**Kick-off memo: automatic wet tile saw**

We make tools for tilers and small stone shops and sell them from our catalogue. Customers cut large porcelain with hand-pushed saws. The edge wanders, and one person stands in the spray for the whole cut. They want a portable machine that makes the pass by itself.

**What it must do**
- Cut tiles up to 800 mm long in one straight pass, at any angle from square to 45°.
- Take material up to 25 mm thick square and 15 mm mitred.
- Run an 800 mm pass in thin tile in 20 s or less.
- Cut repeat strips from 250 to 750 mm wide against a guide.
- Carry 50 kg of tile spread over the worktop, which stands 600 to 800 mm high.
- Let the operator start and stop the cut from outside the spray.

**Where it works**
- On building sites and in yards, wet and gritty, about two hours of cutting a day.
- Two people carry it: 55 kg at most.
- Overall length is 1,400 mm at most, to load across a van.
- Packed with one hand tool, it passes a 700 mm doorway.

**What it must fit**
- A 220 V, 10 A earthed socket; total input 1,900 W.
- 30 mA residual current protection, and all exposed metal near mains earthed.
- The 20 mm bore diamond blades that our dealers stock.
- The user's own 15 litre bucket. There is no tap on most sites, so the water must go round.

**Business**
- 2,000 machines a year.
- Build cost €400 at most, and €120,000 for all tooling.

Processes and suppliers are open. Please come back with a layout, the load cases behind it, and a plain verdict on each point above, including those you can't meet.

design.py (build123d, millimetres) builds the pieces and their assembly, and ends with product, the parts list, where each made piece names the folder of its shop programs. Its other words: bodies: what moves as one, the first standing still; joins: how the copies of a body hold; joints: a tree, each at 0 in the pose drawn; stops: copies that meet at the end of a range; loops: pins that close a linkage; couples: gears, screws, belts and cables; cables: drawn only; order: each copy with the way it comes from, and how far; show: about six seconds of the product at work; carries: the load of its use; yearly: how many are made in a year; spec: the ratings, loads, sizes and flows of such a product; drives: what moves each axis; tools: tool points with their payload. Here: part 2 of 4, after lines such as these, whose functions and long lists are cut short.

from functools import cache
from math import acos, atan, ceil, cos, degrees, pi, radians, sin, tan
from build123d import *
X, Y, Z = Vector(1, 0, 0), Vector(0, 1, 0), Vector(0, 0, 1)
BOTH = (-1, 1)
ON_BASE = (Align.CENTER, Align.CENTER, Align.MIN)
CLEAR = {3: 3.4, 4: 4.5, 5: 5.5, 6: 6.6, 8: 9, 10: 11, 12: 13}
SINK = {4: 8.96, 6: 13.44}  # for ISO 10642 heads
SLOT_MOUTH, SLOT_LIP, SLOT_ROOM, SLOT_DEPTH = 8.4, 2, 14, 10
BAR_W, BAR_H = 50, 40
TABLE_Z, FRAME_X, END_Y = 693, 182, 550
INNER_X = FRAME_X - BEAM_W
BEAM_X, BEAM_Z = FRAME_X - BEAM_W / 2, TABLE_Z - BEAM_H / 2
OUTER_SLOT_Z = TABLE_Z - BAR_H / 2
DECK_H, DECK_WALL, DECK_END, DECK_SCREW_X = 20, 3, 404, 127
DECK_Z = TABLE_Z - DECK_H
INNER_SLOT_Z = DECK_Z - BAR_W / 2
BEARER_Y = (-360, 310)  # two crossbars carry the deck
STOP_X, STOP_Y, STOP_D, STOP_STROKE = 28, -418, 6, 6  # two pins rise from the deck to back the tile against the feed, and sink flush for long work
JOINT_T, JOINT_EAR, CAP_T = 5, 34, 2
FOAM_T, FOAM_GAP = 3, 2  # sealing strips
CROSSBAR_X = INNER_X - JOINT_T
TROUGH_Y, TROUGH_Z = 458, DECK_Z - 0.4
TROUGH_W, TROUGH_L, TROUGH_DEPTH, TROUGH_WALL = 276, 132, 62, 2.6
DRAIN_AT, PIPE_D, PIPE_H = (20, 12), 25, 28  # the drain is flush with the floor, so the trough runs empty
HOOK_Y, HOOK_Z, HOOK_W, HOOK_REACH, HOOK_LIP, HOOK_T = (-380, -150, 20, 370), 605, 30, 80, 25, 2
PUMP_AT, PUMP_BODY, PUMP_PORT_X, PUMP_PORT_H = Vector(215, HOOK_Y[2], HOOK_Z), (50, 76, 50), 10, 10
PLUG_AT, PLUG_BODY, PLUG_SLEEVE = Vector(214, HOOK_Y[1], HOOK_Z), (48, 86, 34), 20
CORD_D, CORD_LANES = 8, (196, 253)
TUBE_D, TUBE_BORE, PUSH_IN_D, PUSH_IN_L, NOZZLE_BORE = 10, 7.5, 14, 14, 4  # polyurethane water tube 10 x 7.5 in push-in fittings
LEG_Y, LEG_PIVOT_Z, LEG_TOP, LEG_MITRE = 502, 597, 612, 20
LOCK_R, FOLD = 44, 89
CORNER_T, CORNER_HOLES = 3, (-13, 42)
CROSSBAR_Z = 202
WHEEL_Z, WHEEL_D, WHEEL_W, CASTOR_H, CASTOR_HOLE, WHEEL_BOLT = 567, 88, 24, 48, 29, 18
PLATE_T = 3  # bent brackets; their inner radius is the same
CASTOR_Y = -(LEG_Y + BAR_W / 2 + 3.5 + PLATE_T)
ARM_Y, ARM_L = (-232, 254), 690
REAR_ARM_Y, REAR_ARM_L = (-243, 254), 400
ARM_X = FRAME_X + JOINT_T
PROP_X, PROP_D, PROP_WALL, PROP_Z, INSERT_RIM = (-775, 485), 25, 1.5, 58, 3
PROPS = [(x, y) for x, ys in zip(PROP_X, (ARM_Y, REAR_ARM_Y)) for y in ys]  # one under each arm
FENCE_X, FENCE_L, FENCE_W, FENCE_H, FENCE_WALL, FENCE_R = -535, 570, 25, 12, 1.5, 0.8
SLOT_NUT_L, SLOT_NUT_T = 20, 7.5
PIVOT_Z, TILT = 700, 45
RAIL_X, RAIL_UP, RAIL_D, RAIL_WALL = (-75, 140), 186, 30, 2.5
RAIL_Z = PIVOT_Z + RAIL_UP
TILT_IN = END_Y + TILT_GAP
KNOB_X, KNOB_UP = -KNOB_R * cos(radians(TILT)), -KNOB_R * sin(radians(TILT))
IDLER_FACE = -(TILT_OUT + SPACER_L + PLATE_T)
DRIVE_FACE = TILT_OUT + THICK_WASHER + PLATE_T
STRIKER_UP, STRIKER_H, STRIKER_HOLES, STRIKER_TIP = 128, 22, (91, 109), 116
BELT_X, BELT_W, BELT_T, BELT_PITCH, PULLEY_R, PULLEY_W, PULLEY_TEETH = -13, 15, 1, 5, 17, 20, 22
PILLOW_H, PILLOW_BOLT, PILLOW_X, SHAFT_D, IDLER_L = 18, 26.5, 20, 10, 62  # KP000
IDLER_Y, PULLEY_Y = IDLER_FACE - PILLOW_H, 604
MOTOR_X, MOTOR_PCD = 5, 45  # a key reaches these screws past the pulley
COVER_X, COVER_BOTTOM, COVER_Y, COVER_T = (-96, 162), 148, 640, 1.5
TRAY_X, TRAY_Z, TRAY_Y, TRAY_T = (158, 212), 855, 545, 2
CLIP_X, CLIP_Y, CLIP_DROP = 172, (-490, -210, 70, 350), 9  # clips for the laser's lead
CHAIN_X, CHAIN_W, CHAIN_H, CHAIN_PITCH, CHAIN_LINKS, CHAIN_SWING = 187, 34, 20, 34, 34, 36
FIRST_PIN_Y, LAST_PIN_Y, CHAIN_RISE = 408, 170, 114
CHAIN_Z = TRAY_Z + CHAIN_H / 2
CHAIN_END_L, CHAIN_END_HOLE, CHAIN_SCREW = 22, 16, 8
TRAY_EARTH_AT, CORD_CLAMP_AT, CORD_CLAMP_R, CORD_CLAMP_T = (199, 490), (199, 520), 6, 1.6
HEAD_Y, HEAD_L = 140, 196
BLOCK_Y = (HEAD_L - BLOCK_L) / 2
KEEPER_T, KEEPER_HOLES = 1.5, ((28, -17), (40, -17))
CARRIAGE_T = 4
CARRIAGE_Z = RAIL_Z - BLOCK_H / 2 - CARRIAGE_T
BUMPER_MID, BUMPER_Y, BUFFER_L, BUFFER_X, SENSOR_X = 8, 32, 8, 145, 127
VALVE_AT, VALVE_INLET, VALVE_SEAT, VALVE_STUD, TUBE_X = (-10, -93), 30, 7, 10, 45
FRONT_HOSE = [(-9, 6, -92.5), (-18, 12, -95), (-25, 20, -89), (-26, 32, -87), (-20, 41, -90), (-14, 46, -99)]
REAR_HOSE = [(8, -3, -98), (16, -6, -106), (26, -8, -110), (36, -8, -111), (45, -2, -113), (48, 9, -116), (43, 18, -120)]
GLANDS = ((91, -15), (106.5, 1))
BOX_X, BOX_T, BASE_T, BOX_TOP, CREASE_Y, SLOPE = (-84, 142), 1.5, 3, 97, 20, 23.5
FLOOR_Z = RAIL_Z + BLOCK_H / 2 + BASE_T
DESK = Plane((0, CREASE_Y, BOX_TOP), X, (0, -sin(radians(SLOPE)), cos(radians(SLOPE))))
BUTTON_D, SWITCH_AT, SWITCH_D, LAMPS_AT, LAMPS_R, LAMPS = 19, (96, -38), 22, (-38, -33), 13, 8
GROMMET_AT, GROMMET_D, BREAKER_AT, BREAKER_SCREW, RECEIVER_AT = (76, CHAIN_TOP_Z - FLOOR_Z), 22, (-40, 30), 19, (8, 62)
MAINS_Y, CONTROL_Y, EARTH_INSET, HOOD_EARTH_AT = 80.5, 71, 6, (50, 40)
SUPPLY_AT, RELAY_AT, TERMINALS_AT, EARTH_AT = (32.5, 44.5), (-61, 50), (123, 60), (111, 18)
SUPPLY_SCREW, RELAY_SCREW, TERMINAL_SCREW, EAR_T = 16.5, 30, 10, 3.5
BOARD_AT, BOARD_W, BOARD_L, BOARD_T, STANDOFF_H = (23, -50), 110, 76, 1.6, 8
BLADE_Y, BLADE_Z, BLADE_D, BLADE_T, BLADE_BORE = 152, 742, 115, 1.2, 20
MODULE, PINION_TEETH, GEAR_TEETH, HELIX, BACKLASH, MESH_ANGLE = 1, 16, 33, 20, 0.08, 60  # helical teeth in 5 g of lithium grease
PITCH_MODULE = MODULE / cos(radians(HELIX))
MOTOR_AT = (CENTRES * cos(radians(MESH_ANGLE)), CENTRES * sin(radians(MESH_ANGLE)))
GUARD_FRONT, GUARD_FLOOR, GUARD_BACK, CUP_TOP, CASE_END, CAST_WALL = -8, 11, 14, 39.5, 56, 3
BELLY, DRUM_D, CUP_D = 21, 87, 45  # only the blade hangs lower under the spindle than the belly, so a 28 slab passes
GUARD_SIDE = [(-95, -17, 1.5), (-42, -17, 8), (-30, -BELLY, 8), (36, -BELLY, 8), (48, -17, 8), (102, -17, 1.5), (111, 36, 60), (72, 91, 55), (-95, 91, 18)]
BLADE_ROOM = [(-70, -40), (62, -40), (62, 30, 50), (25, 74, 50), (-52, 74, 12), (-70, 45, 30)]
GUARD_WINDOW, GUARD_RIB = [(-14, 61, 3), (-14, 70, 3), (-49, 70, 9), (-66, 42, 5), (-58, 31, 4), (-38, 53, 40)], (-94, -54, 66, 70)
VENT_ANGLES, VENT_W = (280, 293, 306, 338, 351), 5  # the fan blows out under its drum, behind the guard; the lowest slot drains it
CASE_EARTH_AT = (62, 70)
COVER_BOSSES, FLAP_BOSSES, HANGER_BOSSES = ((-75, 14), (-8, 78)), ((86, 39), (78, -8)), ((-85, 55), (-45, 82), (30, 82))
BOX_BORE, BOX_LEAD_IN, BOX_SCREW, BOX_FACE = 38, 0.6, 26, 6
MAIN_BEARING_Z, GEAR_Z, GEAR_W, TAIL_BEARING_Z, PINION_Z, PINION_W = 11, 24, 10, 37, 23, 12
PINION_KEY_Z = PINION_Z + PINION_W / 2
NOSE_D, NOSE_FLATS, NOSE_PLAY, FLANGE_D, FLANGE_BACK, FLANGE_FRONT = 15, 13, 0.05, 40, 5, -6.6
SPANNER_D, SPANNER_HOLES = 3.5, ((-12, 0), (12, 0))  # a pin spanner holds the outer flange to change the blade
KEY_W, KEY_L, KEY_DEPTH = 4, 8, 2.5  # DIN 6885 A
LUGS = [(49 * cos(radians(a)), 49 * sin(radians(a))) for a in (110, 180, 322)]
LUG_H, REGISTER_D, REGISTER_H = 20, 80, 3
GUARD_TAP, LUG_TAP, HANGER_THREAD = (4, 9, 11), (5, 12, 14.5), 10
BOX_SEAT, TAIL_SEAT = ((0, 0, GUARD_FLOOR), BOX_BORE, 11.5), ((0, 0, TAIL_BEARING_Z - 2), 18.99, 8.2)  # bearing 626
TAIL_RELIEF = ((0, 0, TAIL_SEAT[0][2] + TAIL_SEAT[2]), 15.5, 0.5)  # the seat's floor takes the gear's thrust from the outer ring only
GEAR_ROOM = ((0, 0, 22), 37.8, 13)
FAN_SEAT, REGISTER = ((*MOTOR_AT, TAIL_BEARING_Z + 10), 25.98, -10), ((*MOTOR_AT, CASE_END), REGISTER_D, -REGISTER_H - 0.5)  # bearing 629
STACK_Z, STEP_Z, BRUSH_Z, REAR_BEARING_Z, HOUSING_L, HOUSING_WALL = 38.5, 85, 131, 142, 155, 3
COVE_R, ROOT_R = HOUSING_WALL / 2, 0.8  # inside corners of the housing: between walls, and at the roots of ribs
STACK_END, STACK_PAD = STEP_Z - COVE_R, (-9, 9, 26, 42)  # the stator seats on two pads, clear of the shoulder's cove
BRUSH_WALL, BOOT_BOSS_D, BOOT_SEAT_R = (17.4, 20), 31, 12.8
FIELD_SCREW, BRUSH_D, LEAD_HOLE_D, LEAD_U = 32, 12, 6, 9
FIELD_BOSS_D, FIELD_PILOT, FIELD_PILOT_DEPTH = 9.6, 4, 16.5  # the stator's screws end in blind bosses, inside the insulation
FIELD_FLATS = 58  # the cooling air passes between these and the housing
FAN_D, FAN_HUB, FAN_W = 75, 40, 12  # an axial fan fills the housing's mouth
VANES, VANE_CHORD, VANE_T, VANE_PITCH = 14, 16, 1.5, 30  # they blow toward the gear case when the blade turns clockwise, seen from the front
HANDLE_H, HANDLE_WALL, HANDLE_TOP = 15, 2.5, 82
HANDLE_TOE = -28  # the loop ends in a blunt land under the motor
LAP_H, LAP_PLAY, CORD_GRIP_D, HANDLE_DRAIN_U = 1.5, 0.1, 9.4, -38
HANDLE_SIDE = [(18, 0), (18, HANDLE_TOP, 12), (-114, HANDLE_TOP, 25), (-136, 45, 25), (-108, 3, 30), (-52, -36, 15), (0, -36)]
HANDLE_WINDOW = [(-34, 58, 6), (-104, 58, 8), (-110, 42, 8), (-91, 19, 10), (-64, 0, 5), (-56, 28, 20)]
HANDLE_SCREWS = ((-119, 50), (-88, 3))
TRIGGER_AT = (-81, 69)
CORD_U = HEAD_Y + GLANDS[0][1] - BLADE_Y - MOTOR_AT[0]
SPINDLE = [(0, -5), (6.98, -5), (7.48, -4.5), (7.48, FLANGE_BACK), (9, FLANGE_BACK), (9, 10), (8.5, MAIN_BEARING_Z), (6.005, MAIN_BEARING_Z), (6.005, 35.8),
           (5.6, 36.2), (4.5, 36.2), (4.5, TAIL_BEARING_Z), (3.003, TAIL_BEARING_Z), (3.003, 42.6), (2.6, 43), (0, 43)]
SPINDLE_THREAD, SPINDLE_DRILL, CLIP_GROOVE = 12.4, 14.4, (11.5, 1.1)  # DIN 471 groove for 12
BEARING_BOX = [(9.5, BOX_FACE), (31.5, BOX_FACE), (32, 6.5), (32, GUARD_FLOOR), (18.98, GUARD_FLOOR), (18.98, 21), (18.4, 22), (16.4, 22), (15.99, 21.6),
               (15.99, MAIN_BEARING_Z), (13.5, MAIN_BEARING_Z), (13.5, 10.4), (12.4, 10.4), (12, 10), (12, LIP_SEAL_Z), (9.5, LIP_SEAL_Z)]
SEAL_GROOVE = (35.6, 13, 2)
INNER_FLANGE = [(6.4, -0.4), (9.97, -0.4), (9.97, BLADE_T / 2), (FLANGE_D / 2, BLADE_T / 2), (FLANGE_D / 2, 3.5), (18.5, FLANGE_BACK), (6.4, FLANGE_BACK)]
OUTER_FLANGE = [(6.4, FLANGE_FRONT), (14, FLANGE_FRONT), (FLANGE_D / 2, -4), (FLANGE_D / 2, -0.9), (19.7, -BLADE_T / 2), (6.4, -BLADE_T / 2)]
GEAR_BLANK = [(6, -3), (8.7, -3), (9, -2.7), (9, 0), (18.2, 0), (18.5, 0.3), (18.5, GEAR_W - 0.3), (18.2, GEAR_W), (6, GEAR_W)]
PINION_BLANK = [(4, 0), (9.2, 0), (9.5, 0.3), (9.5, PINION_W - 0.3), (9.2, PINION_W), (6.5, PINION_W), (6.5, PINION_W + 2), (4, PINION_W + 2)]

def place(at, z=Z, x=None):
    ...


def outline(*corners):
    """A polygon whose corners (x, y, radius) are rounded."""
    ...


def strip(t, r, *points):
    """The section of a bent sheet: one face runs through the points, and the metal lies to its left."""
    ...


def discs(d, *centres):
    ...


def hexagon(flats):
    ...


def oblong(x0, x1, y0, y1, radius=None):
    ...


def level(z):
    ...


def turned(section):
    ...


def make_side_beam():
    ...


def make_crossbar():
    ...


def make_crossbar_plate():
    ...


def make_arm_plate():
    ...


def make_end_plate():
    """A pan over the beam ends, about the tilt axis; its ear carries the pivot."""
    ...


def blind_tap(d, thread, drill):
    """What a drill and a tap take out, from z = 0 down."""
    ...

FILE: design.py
# ---------------------------------------------------------------- saw unit

@cache
def gear_pocket():
    """The gear's room and the hollows of the screw bosses, cored from the blade's side."""
    with BuildPart() as room:
        add(turned([(0, GUARD_FLOOR), (18.7, GUARD_FLOOR), (17.6, 35), (9.2, 35), (8.9, 43), (0, 43)]))
        extrude(level(GUARD_FLOOR) * discs(6, *case_lugs()), 27.5, taper=1.8)
    return room.part


@cache
def gear_case_casting():
    with BuildPart() as part:
        extrude(level(GUARD_BACK) * outline(*GUARD_SIDE), GUARD_FRONT - GUARD_BACK, taper=1.5)
        inside = [(GUARD_SIDE[0][0], -40), (98, -40), *GUARD_SIDE[6:]]
        with BuildPart(mode=Mode.SUBTRACT):  # spray channel, round the blade's rib and the bosses
            extrude(level(GUARD_FRONT) * offset_outline(inside, -CAST_WALL), GUARD_FLOOR - GUARD_FRONT, taper=2.5)
            extrude(level(GUARD_FLOOR) * offset_outline(BLADE_ROOM, CAST_WALL), GUARD_FRONT - GUARD_FLOOR, taper=2.5, mode=Mode.SUBTRACT)
            extrude(level(GUARD_FLOOR) * discs(9.6, *COVER_BOSSES, *FLAP_BOSSES), GUARD_FRONT - GUARD_FLOOR, taper=2.5, mode=Mode.SUBTRACT)
            extrude(level(GUARD_FLOOR) * discs(16, *HANGER_BOSSES), -7, taper=3, mode=Mode.SUBTRACT)
            extrude(level(GUARD_FLOOR) * oblong(*GUARD_RIB), GUARD_FRONT - GUARD_FLOOR, taper=2.5, mode=Mode.SUBTRACT)
        extrude(level(GUARD_FRONT) * outline(*BLADE_ROOM), GUARD_FLOOR - GUARD_FRONT, taper=2.5, mode=Mode.SUBTRACT)
        extrude(level(GUARD_FLOOR) * outline(*GUARD_WINDOW), CAST_WALL, taper=5, mode=Mode.SUBTRACT)
        extrude(level(GUARD_FLOOR) * discs(CLEAR[4] + 0.5, CASE_EARTH_AT), CAST_WALL, taper=5, mode=Mode.SUBTRACT)
        extrude(level(GUARD_BACK - HANGER_THREAD) * discs(4.4, *HANGER_BOSSES), 7, taper=2.5, mode=Mode.SUBTRACT)
        # fan drum with its three screw bosses
        extrude(level(GUARD_BACK) * discs(DRUM_D, MOTOR_AT), CASE_END - GUARD_BACK, taper=1)
        for lug in LUGS:
            boss = outline((40, -5.5), (54.5, -5.5, 5.4), (54.5, 5.5, 5.4), (40, 5.5))
            extrude(place((*MOTOR_AT, GUARD_BACK), Z, lug) * boss, CASE_END - GUARD_BACK, taper=1)
        extrude(level(CASE_END) * discs(3.8, *case_lugs()), -12, taper=2.5, mode=Mode.SUBTRACT)
        # gear cup and bearing bosses, and the air's way past them
        with BuildSketch(level(GUARD_BACK)):
            Circle(CUP_D / 2)
            add(oblong(-CUP_D, CUP_D, -CUP_D, -BELLY), mode=Mode.SUBTRACT)
        extrude(amount=CUP_TOP - GUARD_BACK, taper=1)
        extrude(level(CASE_END) * discs(REGISTER_D - 0.6, MOTOR_AT), CUP_TOP - CASE_END, taper=1.5, mode=Mode.SUBTRACT)
        with BuildSketch(level(CUP_TOP)) as air:
            add(discs(REGISTER_D - 1.5, MOTOR_AT))
            add([discs(CUP_D - 1.5), discs(32, MOTOR_AT)], mode=Mode.SUBTRACT)
            fillet(air.vertices().filter_by(lambda v: Vector(v).length < 23).sort_by_distance(MOTOR_AT)[-2:], 1.6)
        extrude(amount=GUARD_BACK - CUP_TOP, taper=1.5, mode=Mode.SUBTRACT)
        for angle in VENT_ANGLES:
            slot = Pos(*MOTOR_AT, CASE_END) * Rot(0, 0, angle) * oblong(REGISTER_D / 2 - 4, DRUM_D / 2 + 2, -VENT_W / 2, VENT_W / 2)
            extrude(slot, GUARD_BACK - CASE_END, taper=1.5, mode=Mode.SUBTRACT)
        extrude(level(CUP_TOP) * discs(23.5), 6, taper=3)
        extrude(level(CUP_TOP) * discs(31.8, MOTOR_AT), 6, taper=2)
        extrude(level(GUARD_BACK) * discs(10, (-BOX_SCREW, 0), (BOX_SCREW, 0)), 12, taper=3)
        add(gear_pocket(), mode=Mode.SUBTRACT)
        add(Pos(*MOTOR_AT) * turned([(0, 17), (10.2, 17), (11, 37.5), (12.4, 37.5), (12.7, 46.5), (0, 46.5)]), mode=Mode.SUBTRACT)
    return part.part


def offset_outline(corners, amount):
    with BuildSketch() as sketch:
        add(outline(*corners))
        offset(amount=amount)
    return sketch.sketch


def case_lugs():
    return [(MOTOR_AT[0] + x, MOTOR_AT[1] + y) for x, y in LUGS]


def make_gear_case():
    small_hole, lug_hole = blind_tap(*GUARD_TAP), blind_tap(*LUG_TAP)
    with BuildPart() as part:
        add(gear_case_casting())
        for at, d, depth in (BOX_SEAT, GEAR_ROOM, TAIL_SEAT, TAIL_RELIEF, FAN_SEAT, REGISTER):
            extrude(Pos(at) * discs(d), depth, mode=Mode.SUBTRACT)
        extrude(level(GUARD_FLOOR) * discs(BOX_BORE + 2 * BOX_LEAD_IN), BOX_LEAD_IN, taper=45, mode=Mode.SUBTRACT)  # leads the O-ring in
        with Locations([place((*at, GUARD_FRONT), -Z) for at in COVER_BOSSES + FLAP_BOSSES] + [place((side * BOX_SCREW, 0, GUARD_FLOOR), -Z) for side in BOTH]):
            add(small_hole, mode=Mode.SUBTRACT)
        with Locations([(*at, CASE_END) for at in case_lugs()]):
            add(lug_hole, mode=Mode.SUBTRACT)
        extrude(level(GUARD_BACK) * discs(6, *HANGER_BOSSES), -HANGER_THREAD, mode=Mode.SUBTRACT)
    return part.part


def make_bearing_box():
    root, z, width = SEAL_GROOVE
    with BuildPart() as part:
        add(turned(BEARING_BOX))
        revolve(Plane.XZ * oblong(root / 2, BOX_BORE / 2, z, z + width), Axis.Z, mode=Mode.SUBTRACT)
        Box(80, 2 * BELLY, 60, mode=Mode.INTERSECT)
        with Locations([place((side * BOX_SCREW, 0, BOX_FACE), -Z) for side in BOTH]):
            CounterSinkHole(CLEAR[4] / 2, SINK[4] / 2, counter_sink_angle=90)
    return part.part


def nose_section(play=0.0):
    """Two flats drive the flanges, so that no drag reaches the blade bolt."""
    with BuildSketch() as sketch:
        Circle(NOSE_D / 2 + play)
        Rectangle(NOSE_FLATS + 2 * play, 2 * NOSE_D, mode=Mode.INTERSECT)
    return sketch.sketch


def make_spindle():
    tip, thread = SPINDLE[0][1], blind_tap(8, SPINDLE_THREAD, SPINDLE_DRILL)
    with BuildPart() as part:
        add(turned(SPINDLE))
        revolve(Plane.XZ * oblong(CLIP_GROOVE[0] / 2, 7, GEAR_Z + GEAR_W, GEAR_Z + GEAR_W + CLIP_GROOVE[1]), Axis.Z, mode=Mode.SUBTRACT)
        for side in BOTH:
            extrude(level(tip) * oblong(side * NOSE_FLATS / 2, side * NOSE_D, -8, 8), FLANGE_BACK - tip, mode=Mode.SUBTRACT)
        with BuildSketch(Plane.YZ.offset(6 - KEY_DEPTH)):
            with Locations((0, GEAR_Z + GEAR_W / 2)):
                SlotOverall(KEY_L, KEY_W, rotation=90)
        extrude(amount=KEY_W, mode=Mode.SUBTRACT)
        add(place((0, 0, tip), -Z) * thread, mode=Mode.SUBTRACT)
    return part.part


def flange(section):
    with BuildPart() as part:
        add(turned(section))
        extrude(nose_section(NOSE_PLAY), 10, both=True, mode=Mode.SUBTRACT)
    return part.part


def make_inner_flange():
    return flange(INNER_FLANGE)


def make_outer_flange():
    with BuildPart() as part:
        add(flange(OUTER_FLANGE))
        with Locations(SPANNER_HOLES):
            Hole(SPANNER_D / 2)
    return part.part


def gear(blank, teeth, width, hand, key_w, key_to):
    """Helical involute teeth of 20 degrees, one of them on +X at z = 0, and a DIN 6885 keyway."""
    pitch, pressure = PITCH_MODULE * teeth / 2, atan(tan(radians(20)) / cos(radians(HELIX)))
    base, root, tip = pitch * cos(pressure), pitch - 1.25 * MODULE, pitch + 1.1 * MODULE

    def flank(radius):
        roll = acos(min(base / radius, 1))
        half_gap = (pi * PITCH_MODULE / 2 + BACKLASH) / (2 * pitch) - (tan(pressure) - pressure) + tan(roll) - roll
        return radius * cos(half_gap), radius * sin(half_gap)

    start = max(base, root + 0.1)
    with BuildSketch() as section:
        with BuildLine():
            Polyline((root, 0), flank(root), flank(start))
            ThreePointArc(flank(start), flank(pitch + 0.1), flank(tip))
            Polyline(flank(tip), (tip + 1, 0))
            mirror(about=Plane.XZ)
        make_face()
    gap = Solid.extrude_linear_with_rotation(section.face(), (0, 0, 0), Z * width, hand * twist(teeth, width))
    with BuildPart() as part:
        add(turned(blank))
        with PolarLocations(0, teeth, 180 / teeth):
            add(gap, mode=Mode.SUBTRACT)
        extrude(oblong(0, key_to, -key_w / 2, key_w / 2), 20, both=True, mode=Mode.SUBTRACT)
    return part.part


def twist(teeth, length):
    """The degrees that a tooth winds round its gear over that length."""
    return degrees(length * tan(radians(HELIX)) / (PITCH_MODULE * teeth / 2))


GEAR_KEYWAY, PINION_KEYWAY = (KEY_W, 7.8), (2, 5)
GEAR_HAND, PINION_HAND = -1, 1  # the thrust draws the armature onto its fan bearing's shoulder


def make_gear():
    return gear(GEAR_BLANK, GEAR_TEETH, GEAR_W, GEAR_HAND, *GEAR_KEYWAY)


def make_pinion():
    return gear(PINION_BLANK, PINION_TEETH, PINION_W, PINION_HAND, *PINION_KEYWAY)


def tail_section(inset):
    with BuildSketch() as sketch:
        Circle(39 - inset)
        Rectangle(90, 53 - 2 * inset, mode=Mode.INTERSECT)
        fillet(sketch.vertices(), 14 - inset)
    return sketch.sketch


@cache
def housing_room():
    back = HOUSING_L - HOUSING_WALL
    with BuildPart() as room:
        extrude(level(STEP_Z) * tail_section(HOUSING_WALL), back - STEP_Z, taper=2)
        fillet(room.edges().group_by(Axis.Z)[-1], 4)
        for side in BOTH:  # walls that carry the brush holders
            extrude(level(back) * oblong(*[side * x for x in BRUSH_WALL], -30, 30), BRUSH_Z - 10 - back, taper=0.7, mode=Mode.SUBTRACT)
        fillet([e for e in room.edges() if e.center().Z > BRUSH_Z and all(BRUSH_WALL[0] - 0.1 < abs(v.X) < BRUSH_WALL[1] + 0.1 for v in e.vertices())
                and e.bounding_box().size.X < 1], ROOT_R)
        extrude(level(back) * discs(BOOT_BOSS_D), REAR_BEARING_Z - 1 - back, taper=1, mode=Mode.SUBTRACT)
        fillet(room.edges(Select.LAST).filter_by(GeomType.CIRCLE).sort_by(Axis.Z)[-1], ROOT_R)
        # bearing 608 in its rubber boot, whose rim stops in the cove
        add(turned([(0, REAR_BEARING_Z - 1), (13.5, REAR_BEARING_Z - 1), (BOOT_SEAT_R, REAR_BEARING_Z), (BOOT_SEAT_R, back, 2.5), (0, back)]))
        with BuildPart() as barrel:
            extrude(level(-REGISTER_H) * discs(77.5), STEP_Z + REGISTER_H, taper=1)
            fillet(barrel.edges().group_by(Axis.Z)[-1], COVE_R)
            for turn in (0, 180):
                extrude(level(STEP_Z) * Rot(0, 0, turn) * oblong(*STACK_PAD, 2), -COVE_R, taper=20, mode=Mode.SUBTRACT)
        extrude(level(STACK_END) * discs(FIELD_PILOT, (0, FIELD_SCREW), (0, -FIELD_SCREW)), FIELD_PILOT_DEPTH + COVE_R, taper=0.6)
        grille = [(21, 31, v - 1.8, v + 1.8) for v in (3, 9)] + [(u - 1.8, u + 1.8, start, 20.5) for u, start in ((2.8, 16), (8.4, 15), (14, 11))]
        for u0, u1, v0, v1 in grille:
            slot = loft([level(z) * oblong(u0 + draft, u1 - draft, v0 + draft, v1 - draft, 1 - draft) for z, draft in ((back - 4, 0), (HOUSING_L, 0.2))], mode=Mode.PRIVATE)
            with PolarLocations(0, 2):
                add([slot, slot.mirror(Plane.YZ)])
    return room.part


@cache
def housing_moulding():
    with BuildPart() as part:
        extrude(level(STEP_Z) * tail_section(0), HOUSING_L - STEP_Z, taper=2)
        fillet(part.edges().group_by(Axis.Z)[-1], 7)
        lip = REGISTER_D / 2 - 0.1
        revolve(Plane.XZ * outline((0, -REGISTER_H), (lip - 0.3, -REGISTER_H), (lip, 0.6 - REGISTER_H), (lip, 0), (42.6, 0), (42.2, LUG_H), (41.3, LUG_H),
                                   (40.3, STEP_Z + HOUSING_WALL, 1), (0, STEP_Z + HOUSING_WALL)), Axis.Z)
        extrude(discs(11.5, *LUGS), LUG_H, taper=1)
        for lug in LUGS:
            extrude(place((0, 0, 0), Z, lug) * oblong(41, 45, -2, 2), LUG_H, taper=1)
        extrude(level(LUG_H) * discs(CLEAR[5] + 0.5, *LUGS), -LUG_H, taper=0.7, mode=Mode.SUBTRACT)
        with BuildSketch(level(STEP_Z + HOUSING_WALL)):
            add(discs(FIELD_BOSS_D, (0, FIELD_SCREW), (0, -FIELD_SCREW)))
        extrude(amount=FIELD_PILOT_DEPTH, taper=0.6)
        with BuildSketch(level(STEP_Z + HOUSING_WALL)):
            Rectangle(HOUSING_WALL, 2 * FIELD_SCREW)
        extrude(amount=FIELD_PILOT_DEPTH, taper=0.6)
        add(housing_room(), mode=Mode.SUBTRACT)
    return part.part


def make_motor_housing():
    with BuildPart() as part:
        add(housing_moulding())
        with Locations(place((0, 0, BRUSH_Z), X)):
            Hole(BRUSH_D / 2)
        with Locations(place((LEAD_U, 40, LUG_H + HANDLE_H), Y)):
            Hole(LEAD_HOLE_D / 2, 5)
    return part.part


def beyond_toe(inset):
    return oblong(HANDLE_TOE - inset, 0, -50, -20)


@cache
def handle_body(inset):
    """Half of the loop from the parting up: its outside, or with an inset the room in it."""
    with BuildPart() as body:
        height = HANDLE_H - inset
        extrude(offset_outline(HANDLE_SIDE, -inset) if inset else outline(*HANDLE_SIDE), height, taper=2)
        extrude(level(height) * offset_outline(HANDLE_WINDOW, inset + 0.5), -height, taper=2, mode=Mode.SUBTRACT)
        fillet(body.edges().group_by(Axis.Z)[-1], 6.5 - inset)
        extrude(level(height) * discs(83.6 + 2 * inset), -height, taper=1, mode=Mode.SUBTRACT)
        extrude(level(height) * beyond_toe(inset + 0.5), -height, taper=2, mode=Mode.SUBTRACT)
    return body.part


def handle_lap(start, end, height):
    """A band along the seam between two insets: the tongue of the inner half, or the rebate of the outer."""
    with BuildPart() as lap:
        for inset, mode in ((start, Mode.ADD), (end, Mode.SUBTRACT)):
            with BuildSketch():
                add(offset_outline(HANDLE_SIDE, -inset))
                add([offset_outline(HANDLE_WINDOW, inset), discs(83.1 + 2 * inset), beyond_toe(inset)], mode=Mode.SUBTRACT)
            extrude(amount=height, dir=Z, mode=mode)
    return lap.part


@cache
def handle_openings():
    u, v = TRIGGER_AT
    with BuildPart() as openings:
        extrude(oblong(u - 12.5, u + 12.5, v - 13, v), 5.2, both=True, taper=3)  # trigger
        extrude(oblong(LEAD_U - 4, LEAD_U + 4, 38, 48), 3.5, both=True, taper=3)  # field lead
        extrude(oblong(HANDLE_DRAIN_U - 3, HANDLE_DRAIN_U + 3, -38, -32), 2.5, both=True, taper=3)  # drain
        with Locations(place((CORD_U, HANDLE_TOP, 0), Y, X)):
            Cylinder(CORD_GRIP_D / 2, 3 * HANDLE_WALL)  # the halves squeeze the grip onto the motor cord
    return openings.part


@cache
def handle_room(outer):
    with BuildPart() as room:
        add(handle_body(HANDLE_WALL))
        extrude(level(HANDLE_H) * discs(11, *LUGS[:2]), -HANDLE_H, taper=1, mode=Mode.SUBTRACT)
        extrude(level(HANDLE_H) * discs(8.4, *HANDLE_SCREWS), -HANDLE_H, taper=1, mode=Mode.SUBTRACT)
        extrude(discs(CLEAR[5] + 0.5, *LUGS[:2]), HANDLE_H, taper=0.7)
        extrude(discs(4.2 if outer else 2.8, *HANDLE_SCREWS), HANDLE_H if outer else HANDLE_H - HANDLE_WALL, taper=0.6)
        add(handle_openings())
        if outer:
            add(handle_lap(HANDLE_WALL / 2, HANDLE_WALL + 2 * LAP_PLAY, LAP_H + 2 * LAP_PLAY))
    return room.part


def handle_half(outer):
    with BuildPart() as part:
        add(handle_body(0))
        if not outer:
            add(handle_lap(HANDLE_WALL / 2 + LAP_PLAY, HANDLE_WALL - LAP_PLAY, -LAP_H))
        add(handle_room(outer), mode=Mode.SUBTRACT)
        if not outer:
            mirror(about=Plane.XY, mode=Mode.REPLACE)
    return part.part


def make_outer_handle():
    return handle_half(True)


def make_inner_handle():
    return handle_half(False)


def make_guard_cover():
    with BuildPart() as part:
        with BuildSketch():
            Circle(65)
            for boss in COVER_BOSSES:
                SlotCenterPoint(Vector(boss) * 0.88, boss, 11)
            Circle(47, mode=Mode.SUBTRACT)
            add(outline((-90, 8), (-90, -90), (90, -90), (90, -4)), mode=Mode.SUBTRACT)
            add(discs(CLEAR[4], *COVER_BOSSES), mode=Mode.SUBTRACT)
        extrude(amount=KEEPER_T)
    return part.part


def make_splash_flap():
    with BuildPart() as part:
        with BuildSketch():
            add(outline((58, -44, 3), (92, -36, 30), (112, 0, 50), (106, 46, 60), (74, 82, 40), (46, 88, 3), (66, 40, 60), (68, -10, 60)))
            add(discs(CLEAR[4], *FLAP_BOSSES), mode=Mode.SUBTRACT)
        extrude(amount=CAP_T)
    return part.part


# ---------------------------------------------------------------- standard parts

BUTTON_HEAD = {3: (5.7, 1.65, 2), 4: (7.6, 2.2, 2.5), 5: (9.5, 2.75, 3), 6: (10.5, 3.3, 4), 8: (14, 4.4, 5)}
NUT = {4: (7, 3.2), 5: (8, 4.7), 6: (10, 5.2), 8: (13, 6.8), 10: (16, 8.4)}
LOCK_NUT_H = {4: 5, 5: 6.2, 6: 7, 8: 9.2, 10: 11.4}


def stack(*steps):
    """A round part from steps (diameter, z from, z to)."""
    return turned([(0, steps[0][1]), *[(d / 2, z) for d, *ends in steps for z in ends], (0, steps[-1][2])])


@cache
def ring(bore, outside, height, z=0):
    return turned([(bore / 2, z), (outside / 2, z), (outside / 2, z + height), (bore / 2, z + height)])


def socket_screw(d, length, head, top, key):
    with BuildPart() as part:
        add(turned([(0, -length), (d / 2, -length), *head, (0, top)]))
        extrude(level(top) * hexagon(key), -key / 2, mode=Mode.SUBTRACT)
    return part.part


@cache
def button_screw(d, length):
    across, high, key = BUTTON_HEAD[d]
    return socket_screw(d, length, [(d / 2, 0), (across / 2, 0), (across / 2, high, 0.85 * high)], high, key)


@cache
def pan_screw(d, length):
    return socket_screw(d, length, [(d / 2, 0), (0.95 * d, 0), (0.95 * d, 0.76 * d, 0.4 * d)], 0.76 * d, d / 2)


@cache
def cap_screw(d, length):
    return socket_screw(d, length, [(d / 2, 0), (0.75 * d + 0.5, 0), (0.75 * d + 0.5, d)], d, d - 1)


@cache
def flat_screw(d, length):
    return socket_screw(d, length, [(d / 2, -0.62 * d), (1.12 * d, 0)], 0, BUTTON_HEAD[d][2])


@cache
def set_screw(d, length):
    with BuildPart() as part:
        add(socket_screw(d, length, [(d / 2, 0)], 0, d / 2))
        chamfer(part.edges().sort_by(Axis.Z)[0], 0.19 * d)
    return part.part


@cache
def hex_bolt(d, length, flats, high, collar=0):
    with BuildPart() as part:
        extrude(hexagon(flats), high)
        extrude(discs(d), -length)
        if collar:
            extrude(discs(collar), 1.5)
    return part.part


@cache
def nut(d, *size):
    flats, high = size or NUT[d]
    with BuildPart() as part:
        extrude(hexagon(flats), high)
        Hole(d / 2)
    return part.part


@cache
def lock_nut(d):
    (flats, high), top = NUT[d], LOCK_NUT_H[d]
    with BuildPart() as part:
        add([nut(d), turned([(d / 2, high), (0.47 * flats, high), (0.4 * flats, top), (d / 2, top)])])
    return part.part


def circlip(bore, outside, thickness):
    with BuildPart() as part:
        add(ring(bore, outside, thickness))
        Box(outside, 1.5, 3, align=(Align.MAX, Align.CENTER, Align.CENTER), mode=Mode.SUBTRACT)
    return part.part


@cache
def slot_nut():
    """Behind the lips of a slot whose mouth lies in z = 0 and runs along X."""
    with BuildPart() as part:
        extrude(level(-SLOT_LIP) * oblong(-SLOT_NUT_L / 2, SLOT_NUT_L / 2, -6.5, 6.5), -SLOT_NUT_T)
        Hole(4)
    return part.part


@cache
def gland():
    with BuildPart() as part:
        add(turned([(3.5, -8), (6, -8), (6, 5.5), (8.3, 5.5), (8.3, 17), (6, 22), (3.5, 22)]))
        add(nut(12, 15, 3.5))
    return part.part


def grommet(bore, hole, wall, pad=1.5):
    """Sits in a wall from z = 0 down."""
    r, rim = hole / 2, hole / 2 + 2
    return turned([(bore / 2, -wall - pad), (rim, -wall - pad), (rim, -wall), (r, -wall), (r, 0), (rim, 0), (rim, 1.5), (bore / 2, 1.5)])


def make_box_grommet():
    with BuildPart() as part:
        add(grommet(0, GROMMET_D + 0.4, BOX_T))
        for d, y, drop in ((CORD_D, MAINS_Y, 0), (7, CONTROL_Y, 0), (3, GROMMET_AT[0], EARTH_INSET)):
            with Locations((y - GROMMET_AT[0], -drop)):
                Hole(d / 2)
    return part.part


def make_cable_clip():
    with BuildPart() as part:
        extrude(oblong(-8, 8, -8, 8, 2), -1.5)
        extrude(Plane.XZ * outline((-3.5, 0), (-3.5, -CLIP_DROP - 3.5, 3), (3.5, -CLIP_DROP - 3.5, 3), (3.5, 0)), 3, both=True)
        with Locations(place((0, 0, -CLIP_DROP), Y)):
            Hole(1.7)
    return part.part


@cache
def foam_strip(length, width, thickness=FOAM_T):
    with BuildPart() as part:
        Box(length, width, thickness, align=ON_BASE)
    return part.part


def parallel_key(w, length, play=0.03):
    with BuildPart() as part:
        with BuildSketch(Plane.YZ):
            SlotOverall(length - 3 * play, w - play, rotation=90)
        extrude(amount=w)
    return part.part


def make_seal_ring():
    with BuildPart() as part:
        Torus((SEAL_GROOVE[0] + BOX_BORE) / 4, 0.75)
    return part.part


# ---------------------------------------------------------------- bought units

def make_pump():
    w, length, high = PUMP_BODY
    outlet = place((PUMP_PORT_X, length / 2, PUMP_PORT_H), Y)
    with BuildPart() as part:
        extrude(oblong(-w / 2, w / 2, -length / 2, length / 2, 5), high)
        add(outlet * ring(TUBE_D, PUSH_IN_D, PUSH_IN_L))
        extrude(outlet * discs(TUBE_BORE), 1 - length, mode=Mode.SUBTRACT)
        with Locations((0, -length / 2, high / 2)), GridLocations(3.5, 0, 9, 1):
            Box(2, 4, 24, mode=Mode.SUBTRACT)  # strainer
    return part.part


def make_mains_plug():
    """The residual current breaker with its test and reset keys, and the three flat pins of GB 1002"""
    w, length, high = PLUG_BODY
    with BuildPart() as part:
        extrude(oblong(-w / 2, w / 2, -length / 2, length / 2, 8), high)
        fillet(part.edges().group_by(Axis.Z)[-1], 4)
        extrude(level(high) * discs(11, (-10, -15), (10, -15)), 1.5)
        extrude(place((0, -length / 2, PUMP_PORT_H), -Y) * discs(15), PLUG_SLEEVE, taper=5)
        with Locations((0, 28, -18)), PolarLocations(7.9, 2, 210, 240):
            Box(1.5, 6.4, 18, align=ON_BASE)
        with Locations((0, 38.3, -21)):
            Box(1.5, 6.4, 21, align=ON_BASE)
    return part.part


def make_stop_body():
    with BuildPart() as part:
        extrude(discs(12), -DECK_H)
        extrude(level(-DECK_H) * hexagon(14), -6)
        Hole(STOP_D / 2 + 0.03)
        extrude(level(-19) * discs(8.2), 3 + STOP_STROKE, mode=Mode.SUBTRACT)
    return part.part


def make_stop_pin():
    knob, r = -DECK_H - 6 - STOP_STROKE, STOP_D / 2
    return turned([(0, knob - 18), (12.5, knob - 18, 3), (12.5, knob - 11), (7, knob - 7), (7, knob), (r, knob), (r, -19), (4, -19), (4, -16), (r, -16), (r, 0, 0.5), (0, 0)])


def make_drain_hose():
    """A cuff on the spigot, a bend, the corrugated length and a plain end."""
    bend, radius, ribs = 14, 120, 30
    wall = [(r, -5 * k - z) for k in range(ribs) for r, z in ((14, 0), (14, 1), (16.5, 2), (16.5, 4))]
    bore = [(r - 1, z) for r, z in wall]
    with BuildPart() as part:
        add(ring(PIPE_D + 0.2, 28, 55, -55))
        hinge = Axis((-radius, 0, -55), Y)
        revolve(part.faces().sort_by(Axis.Z)[0], hinge, bend)
        tail = turned(wall + [(14, -150), (15.5, -151), (15.5, -180), (13.5, -184), (12.5, -230), (11.3, -230), (12.3, -184), (13, -150)] + bore[::-1])
        add((Pos(0, 0, -55) * tail).rotate(hinge, bend))
    return part.part


def make_castor_fork():
    with BuildPart() as part:
        extrude(Plane.XZ * strip(2.5, 1.5, (-18, CASTOR_H + 12), (-18, 0), (18, 0), (18, CASTOR_H + 12)), 36, both=True)
        extrude(Plane.YZ * outline((-36, 0), (36, 0), (36, 14, 10), (0, CASTOR_H + 19, 10), (-36, 14, 10)), 20, both=True, mode=Mode.INTERSECT)
        with Locations([(0, side * CASTOR_HOLE) for side in BOTH]):
            Hole(CLEAR[5] / 2)
        with Locations(place((0, 0, CASTOR_H), X)):
            Hole(4)
    return part.part

def make_castor_axle():
    with BuildPart() as part:
        add(stack((8, -18, -15.5), (12, -15.5, -11.1), (8, -11.1, 11.1), (12, 11.1, 15.5), (8, 15.5, 18)))
        for side in BOTH:
            extrude(level(18 * side) * hexagon(13), 5.3 * side)
    return part.part


def make_wheel_hub():
    with BuildPart() as part:
        add(turned([(4.03, -11), (14, -11), (15, -8), (23, -8), (24, -11), (27, -11), (27, 11), (24, 11), (23, 8), (15, 8), (14, 11), (4.03, 11)]))
        with PolarLocations(19, 8):
            Hole(3.2)
    return part.part


def make_wheel_tyre():
    return turned([(27, -WHEEL_W / 2), (WHEEL_D / 2, -WHEEL_W / 2, 11.5), (WHEEL_D / 2, WHEEL_W / 2, 11.5), (27, WHEEL_W / 2)])


def make_tube_insert():
    grip = PROP_D / 2 - PROP_WALL + 0.04  # its ribs, as the tube has flattened them
    return turned([(4, -20), (grip - 1, -20), (grip, -18), (grip, 0), (PROP_D / 2, 0), (PROP_D / 2, INSERT_RIM, 1), (4, INSERT_RIM)])


def make_foot_pad():
    return turned([(0, 0), (23, 0), (23, 7, 2), (12, 20, 6), (0, 20)])


def make_foot_stem():
    with BuildPart() as part:
        extrude(level(20) * discs(8), 65)
        extrude(level(22) * hexagon(13), 7)
    return part.part


def make_fence_plug():
    with BuildPart() as part:
        Box(FENCE_W, FENCE_H, 1.5, align=ON_BASE)
        with Locations((0, 0, -5)):
            Box(FENCE_W - 2 * FENCE_WALL, FENCE_H - 2 * FENCE_WALL, 10)  # its ribs, as the tube has flattened them
    return part.part


def make_fence_lever():
    with BuildPart() as part:
        add(turned([(0, -20), (4, -20), (4, 0), (7, 0), (7, 10), (9.5, 10), (9, 33, 3), (0, 33)]))
        loft([Plane.YZ.offset(x) * oblong(-w, w, z - h, z + h, 2.5) for x, w, z, h in ((3, 6.5, 26, 6), (66, 5, 42, 3.5))])
    return part.part


def make_tilt_knob():
    with BuildPart() as part:
        add(turned([(0, -25), (5, -25), (5, 0), (10, 0), (12, 10), (26, 11, 2), (26, 28, 5), (10, 32, 10), (0, 32)]))
        with Locations((0, 0, 22)), PolarLocations(27.5, 12):
            Cylinder(4.5, 24, mode=Mode.SUBTRACT)
    return part.part


PILLOW_SET_SCREW = place((8, 0, 8.5), X)


def make_pillow_block():
    with BuildPart() as part:
        with BuildSketch():
            Circle(17.5)
            add(oblong(-33.5, 33.5, -PILLOW_H, 6 - PILLOW_H))
            add(oblong(-15, 15, -PILLOW_H, 0))
        extrude(amount=6.5, both=True)
        Hole(13)
        with Locations([place((side * PILLOW_BOLT, 0, 0), Y) for side in BOTH]):
            Hole(3.25)
    return part.part


def make_pillow_inner_ring():
    with BuildPart() as part:
        add(ring(SHAFT_D, 16, 15, -4))
        with Locations(PILLOW_SET_SCREW):
            Hole(1.5, 5)
    return part.part


def make_pulley():
    with BuildPart() as part:
        add(stack((38, -PULLEY_W / 2, -8.5), (2 * PULLEY_R, -8.5, 8.5), (38, 8.5, PULLEY_W / 2)))
        with PolarLocations(PULLEY_R, PULLEY_TEETH):
            Box(2.6, 2.4, 17, mode=Mode.SUBTRACT)
        Hole(SHAFT_D / 2)
        with Locations(place((PULLEY_R, 0, 0), X)):
            Hole(2, PULLEY_R)
    return part.part


def make_belt():
    with BuildPart() as part:  # its back only, without the teeth
        with BuildSketch():
            SlotCenterToCenter(PULLEY_Y - IDLER_Y, 2 * (PULLEY_R + BELT_T))
            SlotCenterToCenter(PULLEY_Y - IDLER_Y, 2 * PULLEY_R, mode=Mode.SUBTRACT)
        extrude(amount=BELT_W / 2, both=True)
    return part.part


MOTOR_HOLES = [(MOTOR_PCD / 2 * cos(radians(a)), MOTOR_PCD / 2 * sin(radians(a))) for a in range(0, 360, 90)]


def make_feed_gearmotor():
    with BuildPart() as part:  # pilot, gearbox, motor, encoder cap
        add(stack((20, -2, 0), (52, 0, 46), (42, 46, 110), (38, 110, 124)))
        extrude(level(-2) * discs(SHAFT_D + 0.04), 20, mode=Mode.SUBTRACT)
        extrude(discs(4, *MOTOR_HOLES), 9, mode=Mode.SUBTRACT)
    return part.part


def make_gearmotor_shaft():
    with BuildPart() as part:
        add(stack((SHAFT_D - 0.02, -29, 18)))
        with Locations((SHAFT_D / 2, 0, -19)):
            Box(2, SHAFT_D, 20, mode=Mode.SUBTRACT)
    return part.part


def chain_part(length, eyes, pins, *bars):
    """Two side plates and the bars between them: outer cheeks with eyes at x = 0, inner cheeks with pins at the far end."""
    h, w = CHAIN_H / 2, CHAIN_W / 2
    with BuildPart() as part:
        with BuildSketch(level(w)):
            add(outline((2.5 * eyes, h), (5.5 * eyes, -h), (length - 5.5 * pins, -h), (length - 2.5 * pins, h)))
            add(discs(CHAIN_H + 0.4, *[(0, 0)] * eyes, *[(length, 0)] * pins), mode=Mode.SUBTRACT)
        extrude(amount=-3.5)
        if eyes:
            with BuildSketch(level(w)):
                Circle(h)
                add(oblong(0, 12, -h, h))
                Circle(2.6, mode=Mode.SUBTRACT)
            extrude(amount=-1.6)
        if pins:
            with BuildSketch(level(w - 1.9)):
                add([discs(CHAIN_H, (length, 0)), oblong(length - 12, length, -h, h)])
            extrude(amount=-1.6)
            extrude(level(w - 1.9) * discs(5, (length, 0)), 1.5)
        mirror(about=Plane.XY)
        for *bar, inset in bars:
            extrude(oblong(*bar), w - inset, both=True)
    return part.part


def make_chain_link():
    h, p = CHAIN_H / 2, CHAIN_PITCH
    return chain_part(p, True, True, (0.5, p - 0.5, h - 1.6, h, 3.8), (10.5, p - 10.5, h - 1.6, h, 3.5), (10.5, p - 10.5, -h, 1.6 - h, 3.5))


def chain_end(fixed):
    h, x = CHAIN_H / 2, CHAIN_END_L - CHAIN_END_HOLE if fixed else CHAIN_END_HOLE
    with BuildPart() as part:
        add(chain_part(CHAIN_END_L, not fixed, fixed, (x - 5.5, x + 5.5, h - 4.5, h, 3.5)))
        with Locations([place((x, h, side * CHAIN_SCREW), Y) for side in BOTH]):
            Hole(2, 5)
    return part.part


def chain_pins(headings):
    pins = [Vector(FIRST_PIN_Y, 0)]
    for heading in headings:
        pins.append(pins[-1] + Vector(-cos(radians(heading)), sin(radians(heading))) * CHAIN_PITCH)
    return pins


@cache
def chain_headings(feed):
    """The lower run lies in the tray, the bend takes the links' full swing, and the upper run climbs to the head."""
    lying, climb = CHAIN_LINKS / 2, 0
    for _ in range(20):
        headings = [min(max(CHAIN_SWING * (k - lying), 0), 180) * (1 - climb / 180) for k in range(CHAIN_LINKS - 1)] + [180]
        short = Vector(LAST_PIN_Y + feed, CHAIN_RISE) - chain_pins(headings)[-1]
        lying -= short.X / (2 * CHAIN_PITCH)
        climb += degrees(short.Y / ((CHAIN_LINKS - lying - 4) * CHAIN_PITCH))
    return headings


def eared_box(w, length, high, screw, d):
    """A housing with a fixing ear at each end."""
    with BuildPart() as part:
        extrude(oblong(-w / 2, w / 2, -length / 2, length / 2, 2), high)
        extrude(oblong(-6, 6, -screw - 5, screw + 5, 4), EAR_T)
        with Locations([(0, side * screw) for side in BOTH]):
            Hole(CLEAR[d] / 2)
    return part.part


def make_cord_clamp():
    """A rubber-lined P-clip, about its screw; it takes the pull of the mains cord"""
    eye = (CHAIN_X - CORD_CLAMP_AT[0], CORD_CLAMP_R)
    with BuildPart() as part:
        with BuildSketch(Plane.XZ):
            add([discs(2 * CORD_CLAMP_R, eye), oblong(eye[0], 5, 0, CORD_CLAMP_T)])
            add(discs(CORD_D, eye), mode=Mode.SUBTRACT)
        extrude(amount=6, both=True)
        Hole(CLEAR[4] / 2)
    return part.part


def make_power_supply():
    with BuildPart() as part:
        extrude(Plane.YZ * outline((-48.5, 0), (48.5, 0), (48.5, 30), (-35, 30), (-35, 18), (-48.5, 18)), 64.5, both=True)
        extrude(discs(3, (0, -SUPPLY_SCREW), (0, SUPPLY_SCREW)), 6, mode=Mode.SUBTRACT)
    return part.part


def make_terminal_block():
    with BuildPart() as part:
        Box(24, 56, 14, align=ON_BASE)
        with Locations([(0, side * TERMINAL_SCREW, 14) for side in BOTH]):
            CounterBoreHole(CLEAR[3] / 2, 3.2, 14 - EAR_T)
    return part.part


def make_breaker():
    with BuildPart() as part:
        extrude(oblong(-24, 24, -14, 14, 2), -28)
        extrude(oblong(-12, 12, -7, 7, 2), 5)  # reset key under a boot
        extrude(discs(3, (-BREAKER_SCREW, 0), (BREAKER_SCREW, 0)), -7, mode=Mode.SUBTRACT)
    return part.part


def make_push_button():
    return turned([(0, -24), (BUTTON_D / 2, -24), (BUTTON_D / 2, 0), (11, 0), (10.5, 1.8), (7.8, 1.8), (7.8, 0.6), (7, 0.6), (7, 2, 0.5), (0, 2)])


def make_main_switch():
    with BuildPart() as part:
        add(stack((SWITCH_D, -26, 0), (28, 0, 8), (25, 8, 17)))
        with Locations((0, 0, 1.5)), PolarLocations(15, 10):
            Cylinder(2.2, 7, align=ON_BASE, mode=Mode.SUBTRACT)
    return part.part


def make_lamp_ring():
    with BuildPart() as part:
        extrude(discs(2 * LAMPS_R + 8), -6)
        with PolarLocations(LAMPS_R, LAMPS):
            Cylinder(1.5, 3.2, align=ON_BASE)
    return part.part


def make_field():
    """The wound stator: its stack with air ways behind and between the poles, and the end turns of two coils"""
    with BuildPart() as part:
        add(ring(46, FIELD_FLATS - 1, STACK_END - STACK_Z + 34, STACK_Z - 18))
        extrude(Plane.YZ * outline((-22, 0), (22, 0), (22, STACK_Z), (18, STACK_END), (18, 120), (-18, 120), (-18, STACK_END), (-22, STACK_Z)), 40, both=True, mode=Mode.INTERSECT)
        with BuildSketch(level(STACK_Z)):
            Circle(37.1)
            Rectangle(FIELD_FLATS, 80, mode=Mode.INTERSECT)
            Circle(21, mode=Mode.SUBTRACT)
            RectangleRounded(13, 50, 2, mode=Mode.SUBTRACT)
            add(discs(5.3, (0, FIELD_SCREW), (0, -FIELD_SCREW)), mode=Mode.SUBTRACT)
        extrude(amount=STACK_END - STACK_Z)
    return part.part


def make_armature():
    """Shaft, fan, wound stack and commutator"""
    pinion, front = PINION_Z - CASE_END, TAIL_BEARING_Z - CASE_END
    with BuildPart() as part:
        add(stack((7.9, pinion - 3, pinion - 0.9), (7.6, pinion - 0.9, pinion), (8.01, pinion, front), (9, front, front + 8), (12, front + 8, 0), (FAN_HUB, 0, FAN_W), (20, FAN_W, 24),
                  (36, 24, STACK_Z), (41, STACK_Z, STACK_END), (36, STACK_END, 104), (20, 104, BRUSH_Z - 13), (26, BRUSH_Z - 13, BRUSH_Z + 7),
                  (11, BRUSH_Z + 7, REAR_BEARING_Z), (8, REAR_BEARING_Z, REAR_BEARING_Z + 7)))
        with Locations((0, 0, FAN_W / 2)), PolarLocations((FAN_HUB + FAN_D) / 4, VANES):
            Box((FAN_D - FAN_HUB) / 2 + 4, VANE_CHORD, VANE_T, rotation=(-VANE_PITCH, 0, 0))
        add(ring(FAN_D, 2 * FAN_D, FAN_W), mode=Mode.SUBTRACT)
        add(Pos(2.8, 0, PINION_KEY_Z - CASE_END) * parallel_key(2, KEY_L, play=0), mode=Mode.SUBTRACT)
    return part.part


def make_brush_holder():
    with BuildPart() as part:
        add(stack((BRUSH_D + 0.08, 15, 38), (20, 38, 43)))
        with Locations((0, 0, 15)), PolarLocations(BRUSH_D / 2, 18):
            Box(0.5, 0.5, 23, rotation=(0, 0, 45), align=ON_BASE, mode=Mode.SUBTRACT)  # straight knurl, as it has bitten into the housing
        extrude(oblong(-4, 4, -3, 3), 43, mode=Mode.SUBTRACT)
        extrude(level(39) * discs(16), 4, mode=Mode.SUBTRACT)
    return part.part


def make_carbon_brush():
    with BuildPart() as part:
        extrude(level(13) * oblong(-4, 4, -3, 3), 15)
        add(ring(4.4, 5.4, 11, 28))  # its spring
    return part.part


def make_brush_cap():
    with BuildPart() as part:
        extrude(level(39) * discs(16), 5)
        with Locations((0, 0, 44)):
            Box(12, 1.6, 3, mode=Mode.SUBTRACT)
    return part.part


def make_trigger_switch():
    with BuildPart() as part:
        Box(34, 15, 14)
        extrude(outline((-12, 0), (-12, -16, 4), (12, -24, 4), (12, 0)), 5, both=True)
    return part.part


def make_blade_rim():
    with BuildPart() as part:
        add(ring(BLADE_D - 16, BLADE_D, 1.8, -0.9))
        with PolarLocations(BLADE_D / 2, 8, 12):
            Box(14, 1.6, 2, mode=Mode.SUBTRACT)
    return part.part


def make_water_valve():
    with BuildPart() as part:
        add(stack((12, -58, -50), (13, -50, -8), (12, -8, 0), (8, 0, VALVE_STUD)))
        extrude(hexagon(14), -8)
        extrude(level(-42) * hexagon(15), -10)
        extrude(Plane.YZ * discs(PUSH_IN_D, (0, -VALVE_INLET)), VALVE_SEAT + PUSH_IN_L)  # push-in inlet
        extrude(Plane.XZ.offset(6) * oblong(-3, 3, -41, -18, 2), 6)  # thumb lever
        extrude(level(-58) * discs(6), 61 - VALVE_INLET, mode=Mode.SUBTRACT)
        add(place((0, 0, -VALVE_INLET), X) * stack((TUBE_BORE, 0, VALVE_SEAT), (TUBE_D, VALVE_SEAT, VALVE_SEAT + PUSH_IN_L)), mode=Mode.SUBTRACT)
    return part.part


def jointed_hose(*joints):
    """Ball and socket beads between the joints."""
    joints = [Vector(j) for j in joints]
    beads = [(place(a, b - a), (b - a).length) for a, b in zip(joints, joints[1:])]
    with BuildPart() as part:
        add([at * turned([(0, 0), (4.6, 0), (4.6, 0.3 * length), (7.4, 0.62 * length), (7.4, 0.8 * length), (5, 0.8 * length), (5, length), (0, length)]) for at, length in beads])
        for joint in joints[1:-1]:
            with Locations(joint):
                Sphere(5.6)
        add([at * stack((5, 0, length)) for at, length in beads], mode=Mode.SUBTRACT)
        for joint in joints[1:-1]:
            with Locations(joint):
                Sphere(3, mode=Mode.SUBTRACT)
    return part.part


def make_hose_fork():
    hub = Vector(0, 0, -90)
    mouths = [Vector(0, 0, -80), Vector(FRONT_HOSE[0]), Vector(REAR_HOSE[0])]
    with BuildPart() as part:
        for d, ball, mode in ((11, 7, Mode.ADD), (5, 3, Mode.SUBTRACT)):
            with Locations(hub):
                Sphere(ball, mode=mode)
            add([place(hub, mouth - hub) * stack((d, 0, (mouth - hub).length)) for mouth in mouths], mode=mode)
    return part.part


def make_nozzle():
    return turned([(2.5, 0), (7, 0), (7, 8), (4.8, 12), (2.8, 32), (NOZZLE_BORE / 2, 32)])


# ---------------------------------------------------------------- places

def mouth(at, out, along):
    """The mouth of a slot: Z out of it, X along it."""
    return place(at, out, along)


def lifted(places, z):
    return [at * Pos(0, 0, z) for at in places]


def flipped(at, x, y, z):
    return at * place((x, y, z), -Z, X)


CORNERS = [(side, end) for end in BOTH for side in BOTH]
CROSSBARS = [place((0, end * LEG_Y, CROSSBAR_Z), X, Y) for end in BOTH] + [place((0, y, INNER_SLOT_Z), X, Z) for y in BEARER_Y]
CROSSBAR_PLATES = [bar * place((0, 0, side * CROSSBAR_X), Z * side, Y) for bar in CROSSBARS for side in BOTH]
CROSSBAR_SLOTS = [flipped(plate, ear * JOINT_EAR, 0, JOINT_T) for plate in CROSSBAR_PLATES for ear in BOTH]
DECK_SLOTS = [mouth((side * DECK_SCREW_X, y, DECK_Z), Z, X) for y in BEARER_Y for side in BOTH]
CORNER_SLOTS = [mouth((side * FRAME_X, end * (LEG_Y - x), OUTER_SLOT_Z), X * side, Y) for side in BOTH for end in BOTH for x in CORNER_HOLES]
LEG_SLOTS = [mouth((side * FRAME_X, end * LEG_Y, LEG_PIVOT_Z - LOCK_R), X * side, Z) for side, end in CORNERS]
LEG_PIVOTS = [place((side * INNER_X, end * LEG_Y, LEG_PIVOT_Z), X * side, Y) for side, end in CORNERS]
WHEEL_SLOTS = [mouth((side * INNER_X, -LEG_Y, WHEEL_Z - WHEEL_BOLT), -X * side, Z) for side in BOTH]
EARTH_SLOT = mouth((INNER_X, 372, INNER_SLOT_Z), -X, Y)
TROUGH_SLOTS = [mouth((side * INNER_X, TROUGH_Y, INNER_SLOT_Z), -X * side, Y) for side in BOTH]
HOOK_SLOTS = [mouth((FRAME_X, y, OUTER_SLOT_Z), X, Y) for y in HOOK_Y]
ARMS = [place((side * ARM_X, y, OUTER_SLOT_Z), X * side, Y * side) for side, ys in zip(BOTH, (ARM_Y, REAR_ARM_Y)) for y in ys]
ARM_PLATES = [flipped(at, 0, 0, 0) for at in ARMS]
ARM_SLOTS = [flipped(plate, ear * JOINT_EAR, 0, JOINT_T) for plate in ARM_PLATES for ear in BOTH]
ARM_TIPS = lifted(ARMS[:2], ARM_L) + lifted(ARMS[2:], REAR_ARM_L)
PROP_SLOTS = [mouth((x, y, TABLE_Z - BAR_H), -Z, X) for x, y in PROPS]
FENCE_SLOTS = [mouth((FENCE_X, y, TABLE_Z), Z, X) for y in ARM_Y]
CASTORS = [place((side * BEAM_X, CASTOR_Y, WHEEL_Z), -Y, X) for side in BOTH]
WHEELS = [place((side * BEAM_X, CASTOR_Y - CASTOR_H, WHEEL_Z), X, Y) for side in BOTH]
ENDS = [place((0, end * END_Y, PIVOT_Z), Y * end, -X * end) for end in BOTH]
KNOBS = [place((KNOB_X, end * END_Y, PIVOT_Z + KNOB_UP), Y * end, X) for end in BOTH]
RAIL_ENDS = [place((x, end * TILT_IN, RAIL_Z), Y * end, X) for end in BOTH for x in RAIL_X]
DECK = place((0, DECK_END, DECK_Z), -Y, X)
TROUGH = Pos(0, TROUGH_Y, TROUGH_Z)
TILE_STOPS = [Pos(side * STOP_X, STOP_Y - STOP_D / 2, TABLE_Z) for side in BOTH]
DRAIN = TROUGH * Pos(*DRAIN_AT, -TROUGH_DEPTH)
IDLER_SIDE, DRIVE_SIDE = (place((0, y, PIVOT_Z), -Y, X) for y in (IDLER_FACE, DRIVE_FACE - PLATE_T))
IDLER, PULLEY = (place((BELT_X, y, RAIL_Z), X, Y * end) for y, end in ((IDLER_Y, -1), (PULLEY_Y, 1)))
PILLOWS = [place((BELT_X + side * PILLOW_X, IDLER_Y, RAIL_Z), X, Z) for side in BOTH]
PILLOW_RINGS = [IDLER * place((0, 0, side * PILLOW_X), Z * side, X) for side in BOTH]
PILLOW_BOLTS = [at * place((side * PILLOW_BOLT, 6 - PILLOW_H, 0), Y, Z) for at in PILLOWS for side in BOTH]
STRIKER_BOLTS = [place((x, y - end * 2 * PLATE_T, PIVOT_Z + STRIKER_UP), -Y * end, X) for y, end in ((IDLER_FACE, -1), (DRIVE_FACE, 1)) for x in STRIKER_HOLES]
FEED_MOTOR = place((MOTOR_X, PULLEY_Y, RAIL_Z), X, Y)
COVER_GLAND = place((COVER_X[1], PULLEY_Y, RAIL_Z), X, Y)
CHAIN = place((CHAIN_X, 0, CHAIN_Z), X, Y)
LINKS = [CHAIN * Pos(pin) * Rot(0, 0, 180 - heading) for pin, heading in zip(chain_pins(chain_headings(0)), chain_headings(0))]
LAST_PIN = CHAIN * Pos(LAST_PIN_Y, CHAIN_RISE)
CORD_CLAMP = Pos(*CORD_CLAMP_AT, TRAY_Z)
LASER = place((0, -TILT_IN, PIVOT_Z), Y, -X)
CARRIAGE = Pos(0, HEAD_Y, CARRIAGE_Z)
BLOCKS = [place((x, HEAD_Y + end * BLOCK_Y, RAIL_Z), -Y * way, X * way) for x, way in zip(RAIL_X, (1, -1)) for end in BOTH]
CLAMP = CARRIAGE * Pos(BELT_X, 0, CARRIAGE_T)
BUMPERS = [place((0, HEAD_Y + BUMPER_MID + end * BUMPER_Y, PIVOT_Z + STRIKER_UP), Y * end, X) for end in BOTH]
VALVE = CARRIAGE * Pos(*VALVE_AT)
FLOOR = Pos(0, HEAD_Y, FLOOR_Z)
PANEL = FLOOR * Location(DESK)
REAR_WALL = FLOOR * place((BOX_X[1], 0, 0), X, Y)
BOARD = FLOOR * Pos(*BOARD_AT, STANDOFF_H - BASE_T)
BASE_GLANDS = [flipped(FLOOR, *at, -BASE_T) for at in GLANDS]
SAW = place((0, BLADE_Y, BLADE_Z), X, Y)
EARTH_STUDS = [(Pos(*TRAY_EARTH_AT, TRAY_Z), TRAY_T), (flipped(FLOOR, *EARTH_AT, -BASE_T), BASE_T),
               (REAR_WALL * Pos(*HOOD_EARTH_AT), BOX_T), (flipped(CARRIAGE, *EARTH_AT, 0), CARRIAGE_T),
               (flipped(SAW, *CASE_EARTH_AT, GUARD_FLOOR), CAST_WALL)]  # with the wall that each goes through
ARBOR = SAW * Rot(0, 0, MESH_ANGLE)
ROTOR = SAW * Pos(*MOTOR_AT) * Rot(0, 0, MESH_ANGLE + 180 / PINION_TEETH - twist(PINION_TEETH, GEAR_Z - PINION_Z))
HOUSING = SAW * Pos(*MOTOR_AT, CASE_END)
HANDLE = HOUSING * Pos(0, 0, LUG_H + HANDLE_H)
BRUSHES = [HOUSING * place((0, 0, BRUSH_Z), X * side, Z) for side in BOTH]

if __name__ == "__main__":
    beam, crossbar, crossbar_plate, arm_plate, end_plate = make_side_beam(), make_crossbar(), make_crossbar_plate(), make_arm_plate(), make_end_plate()
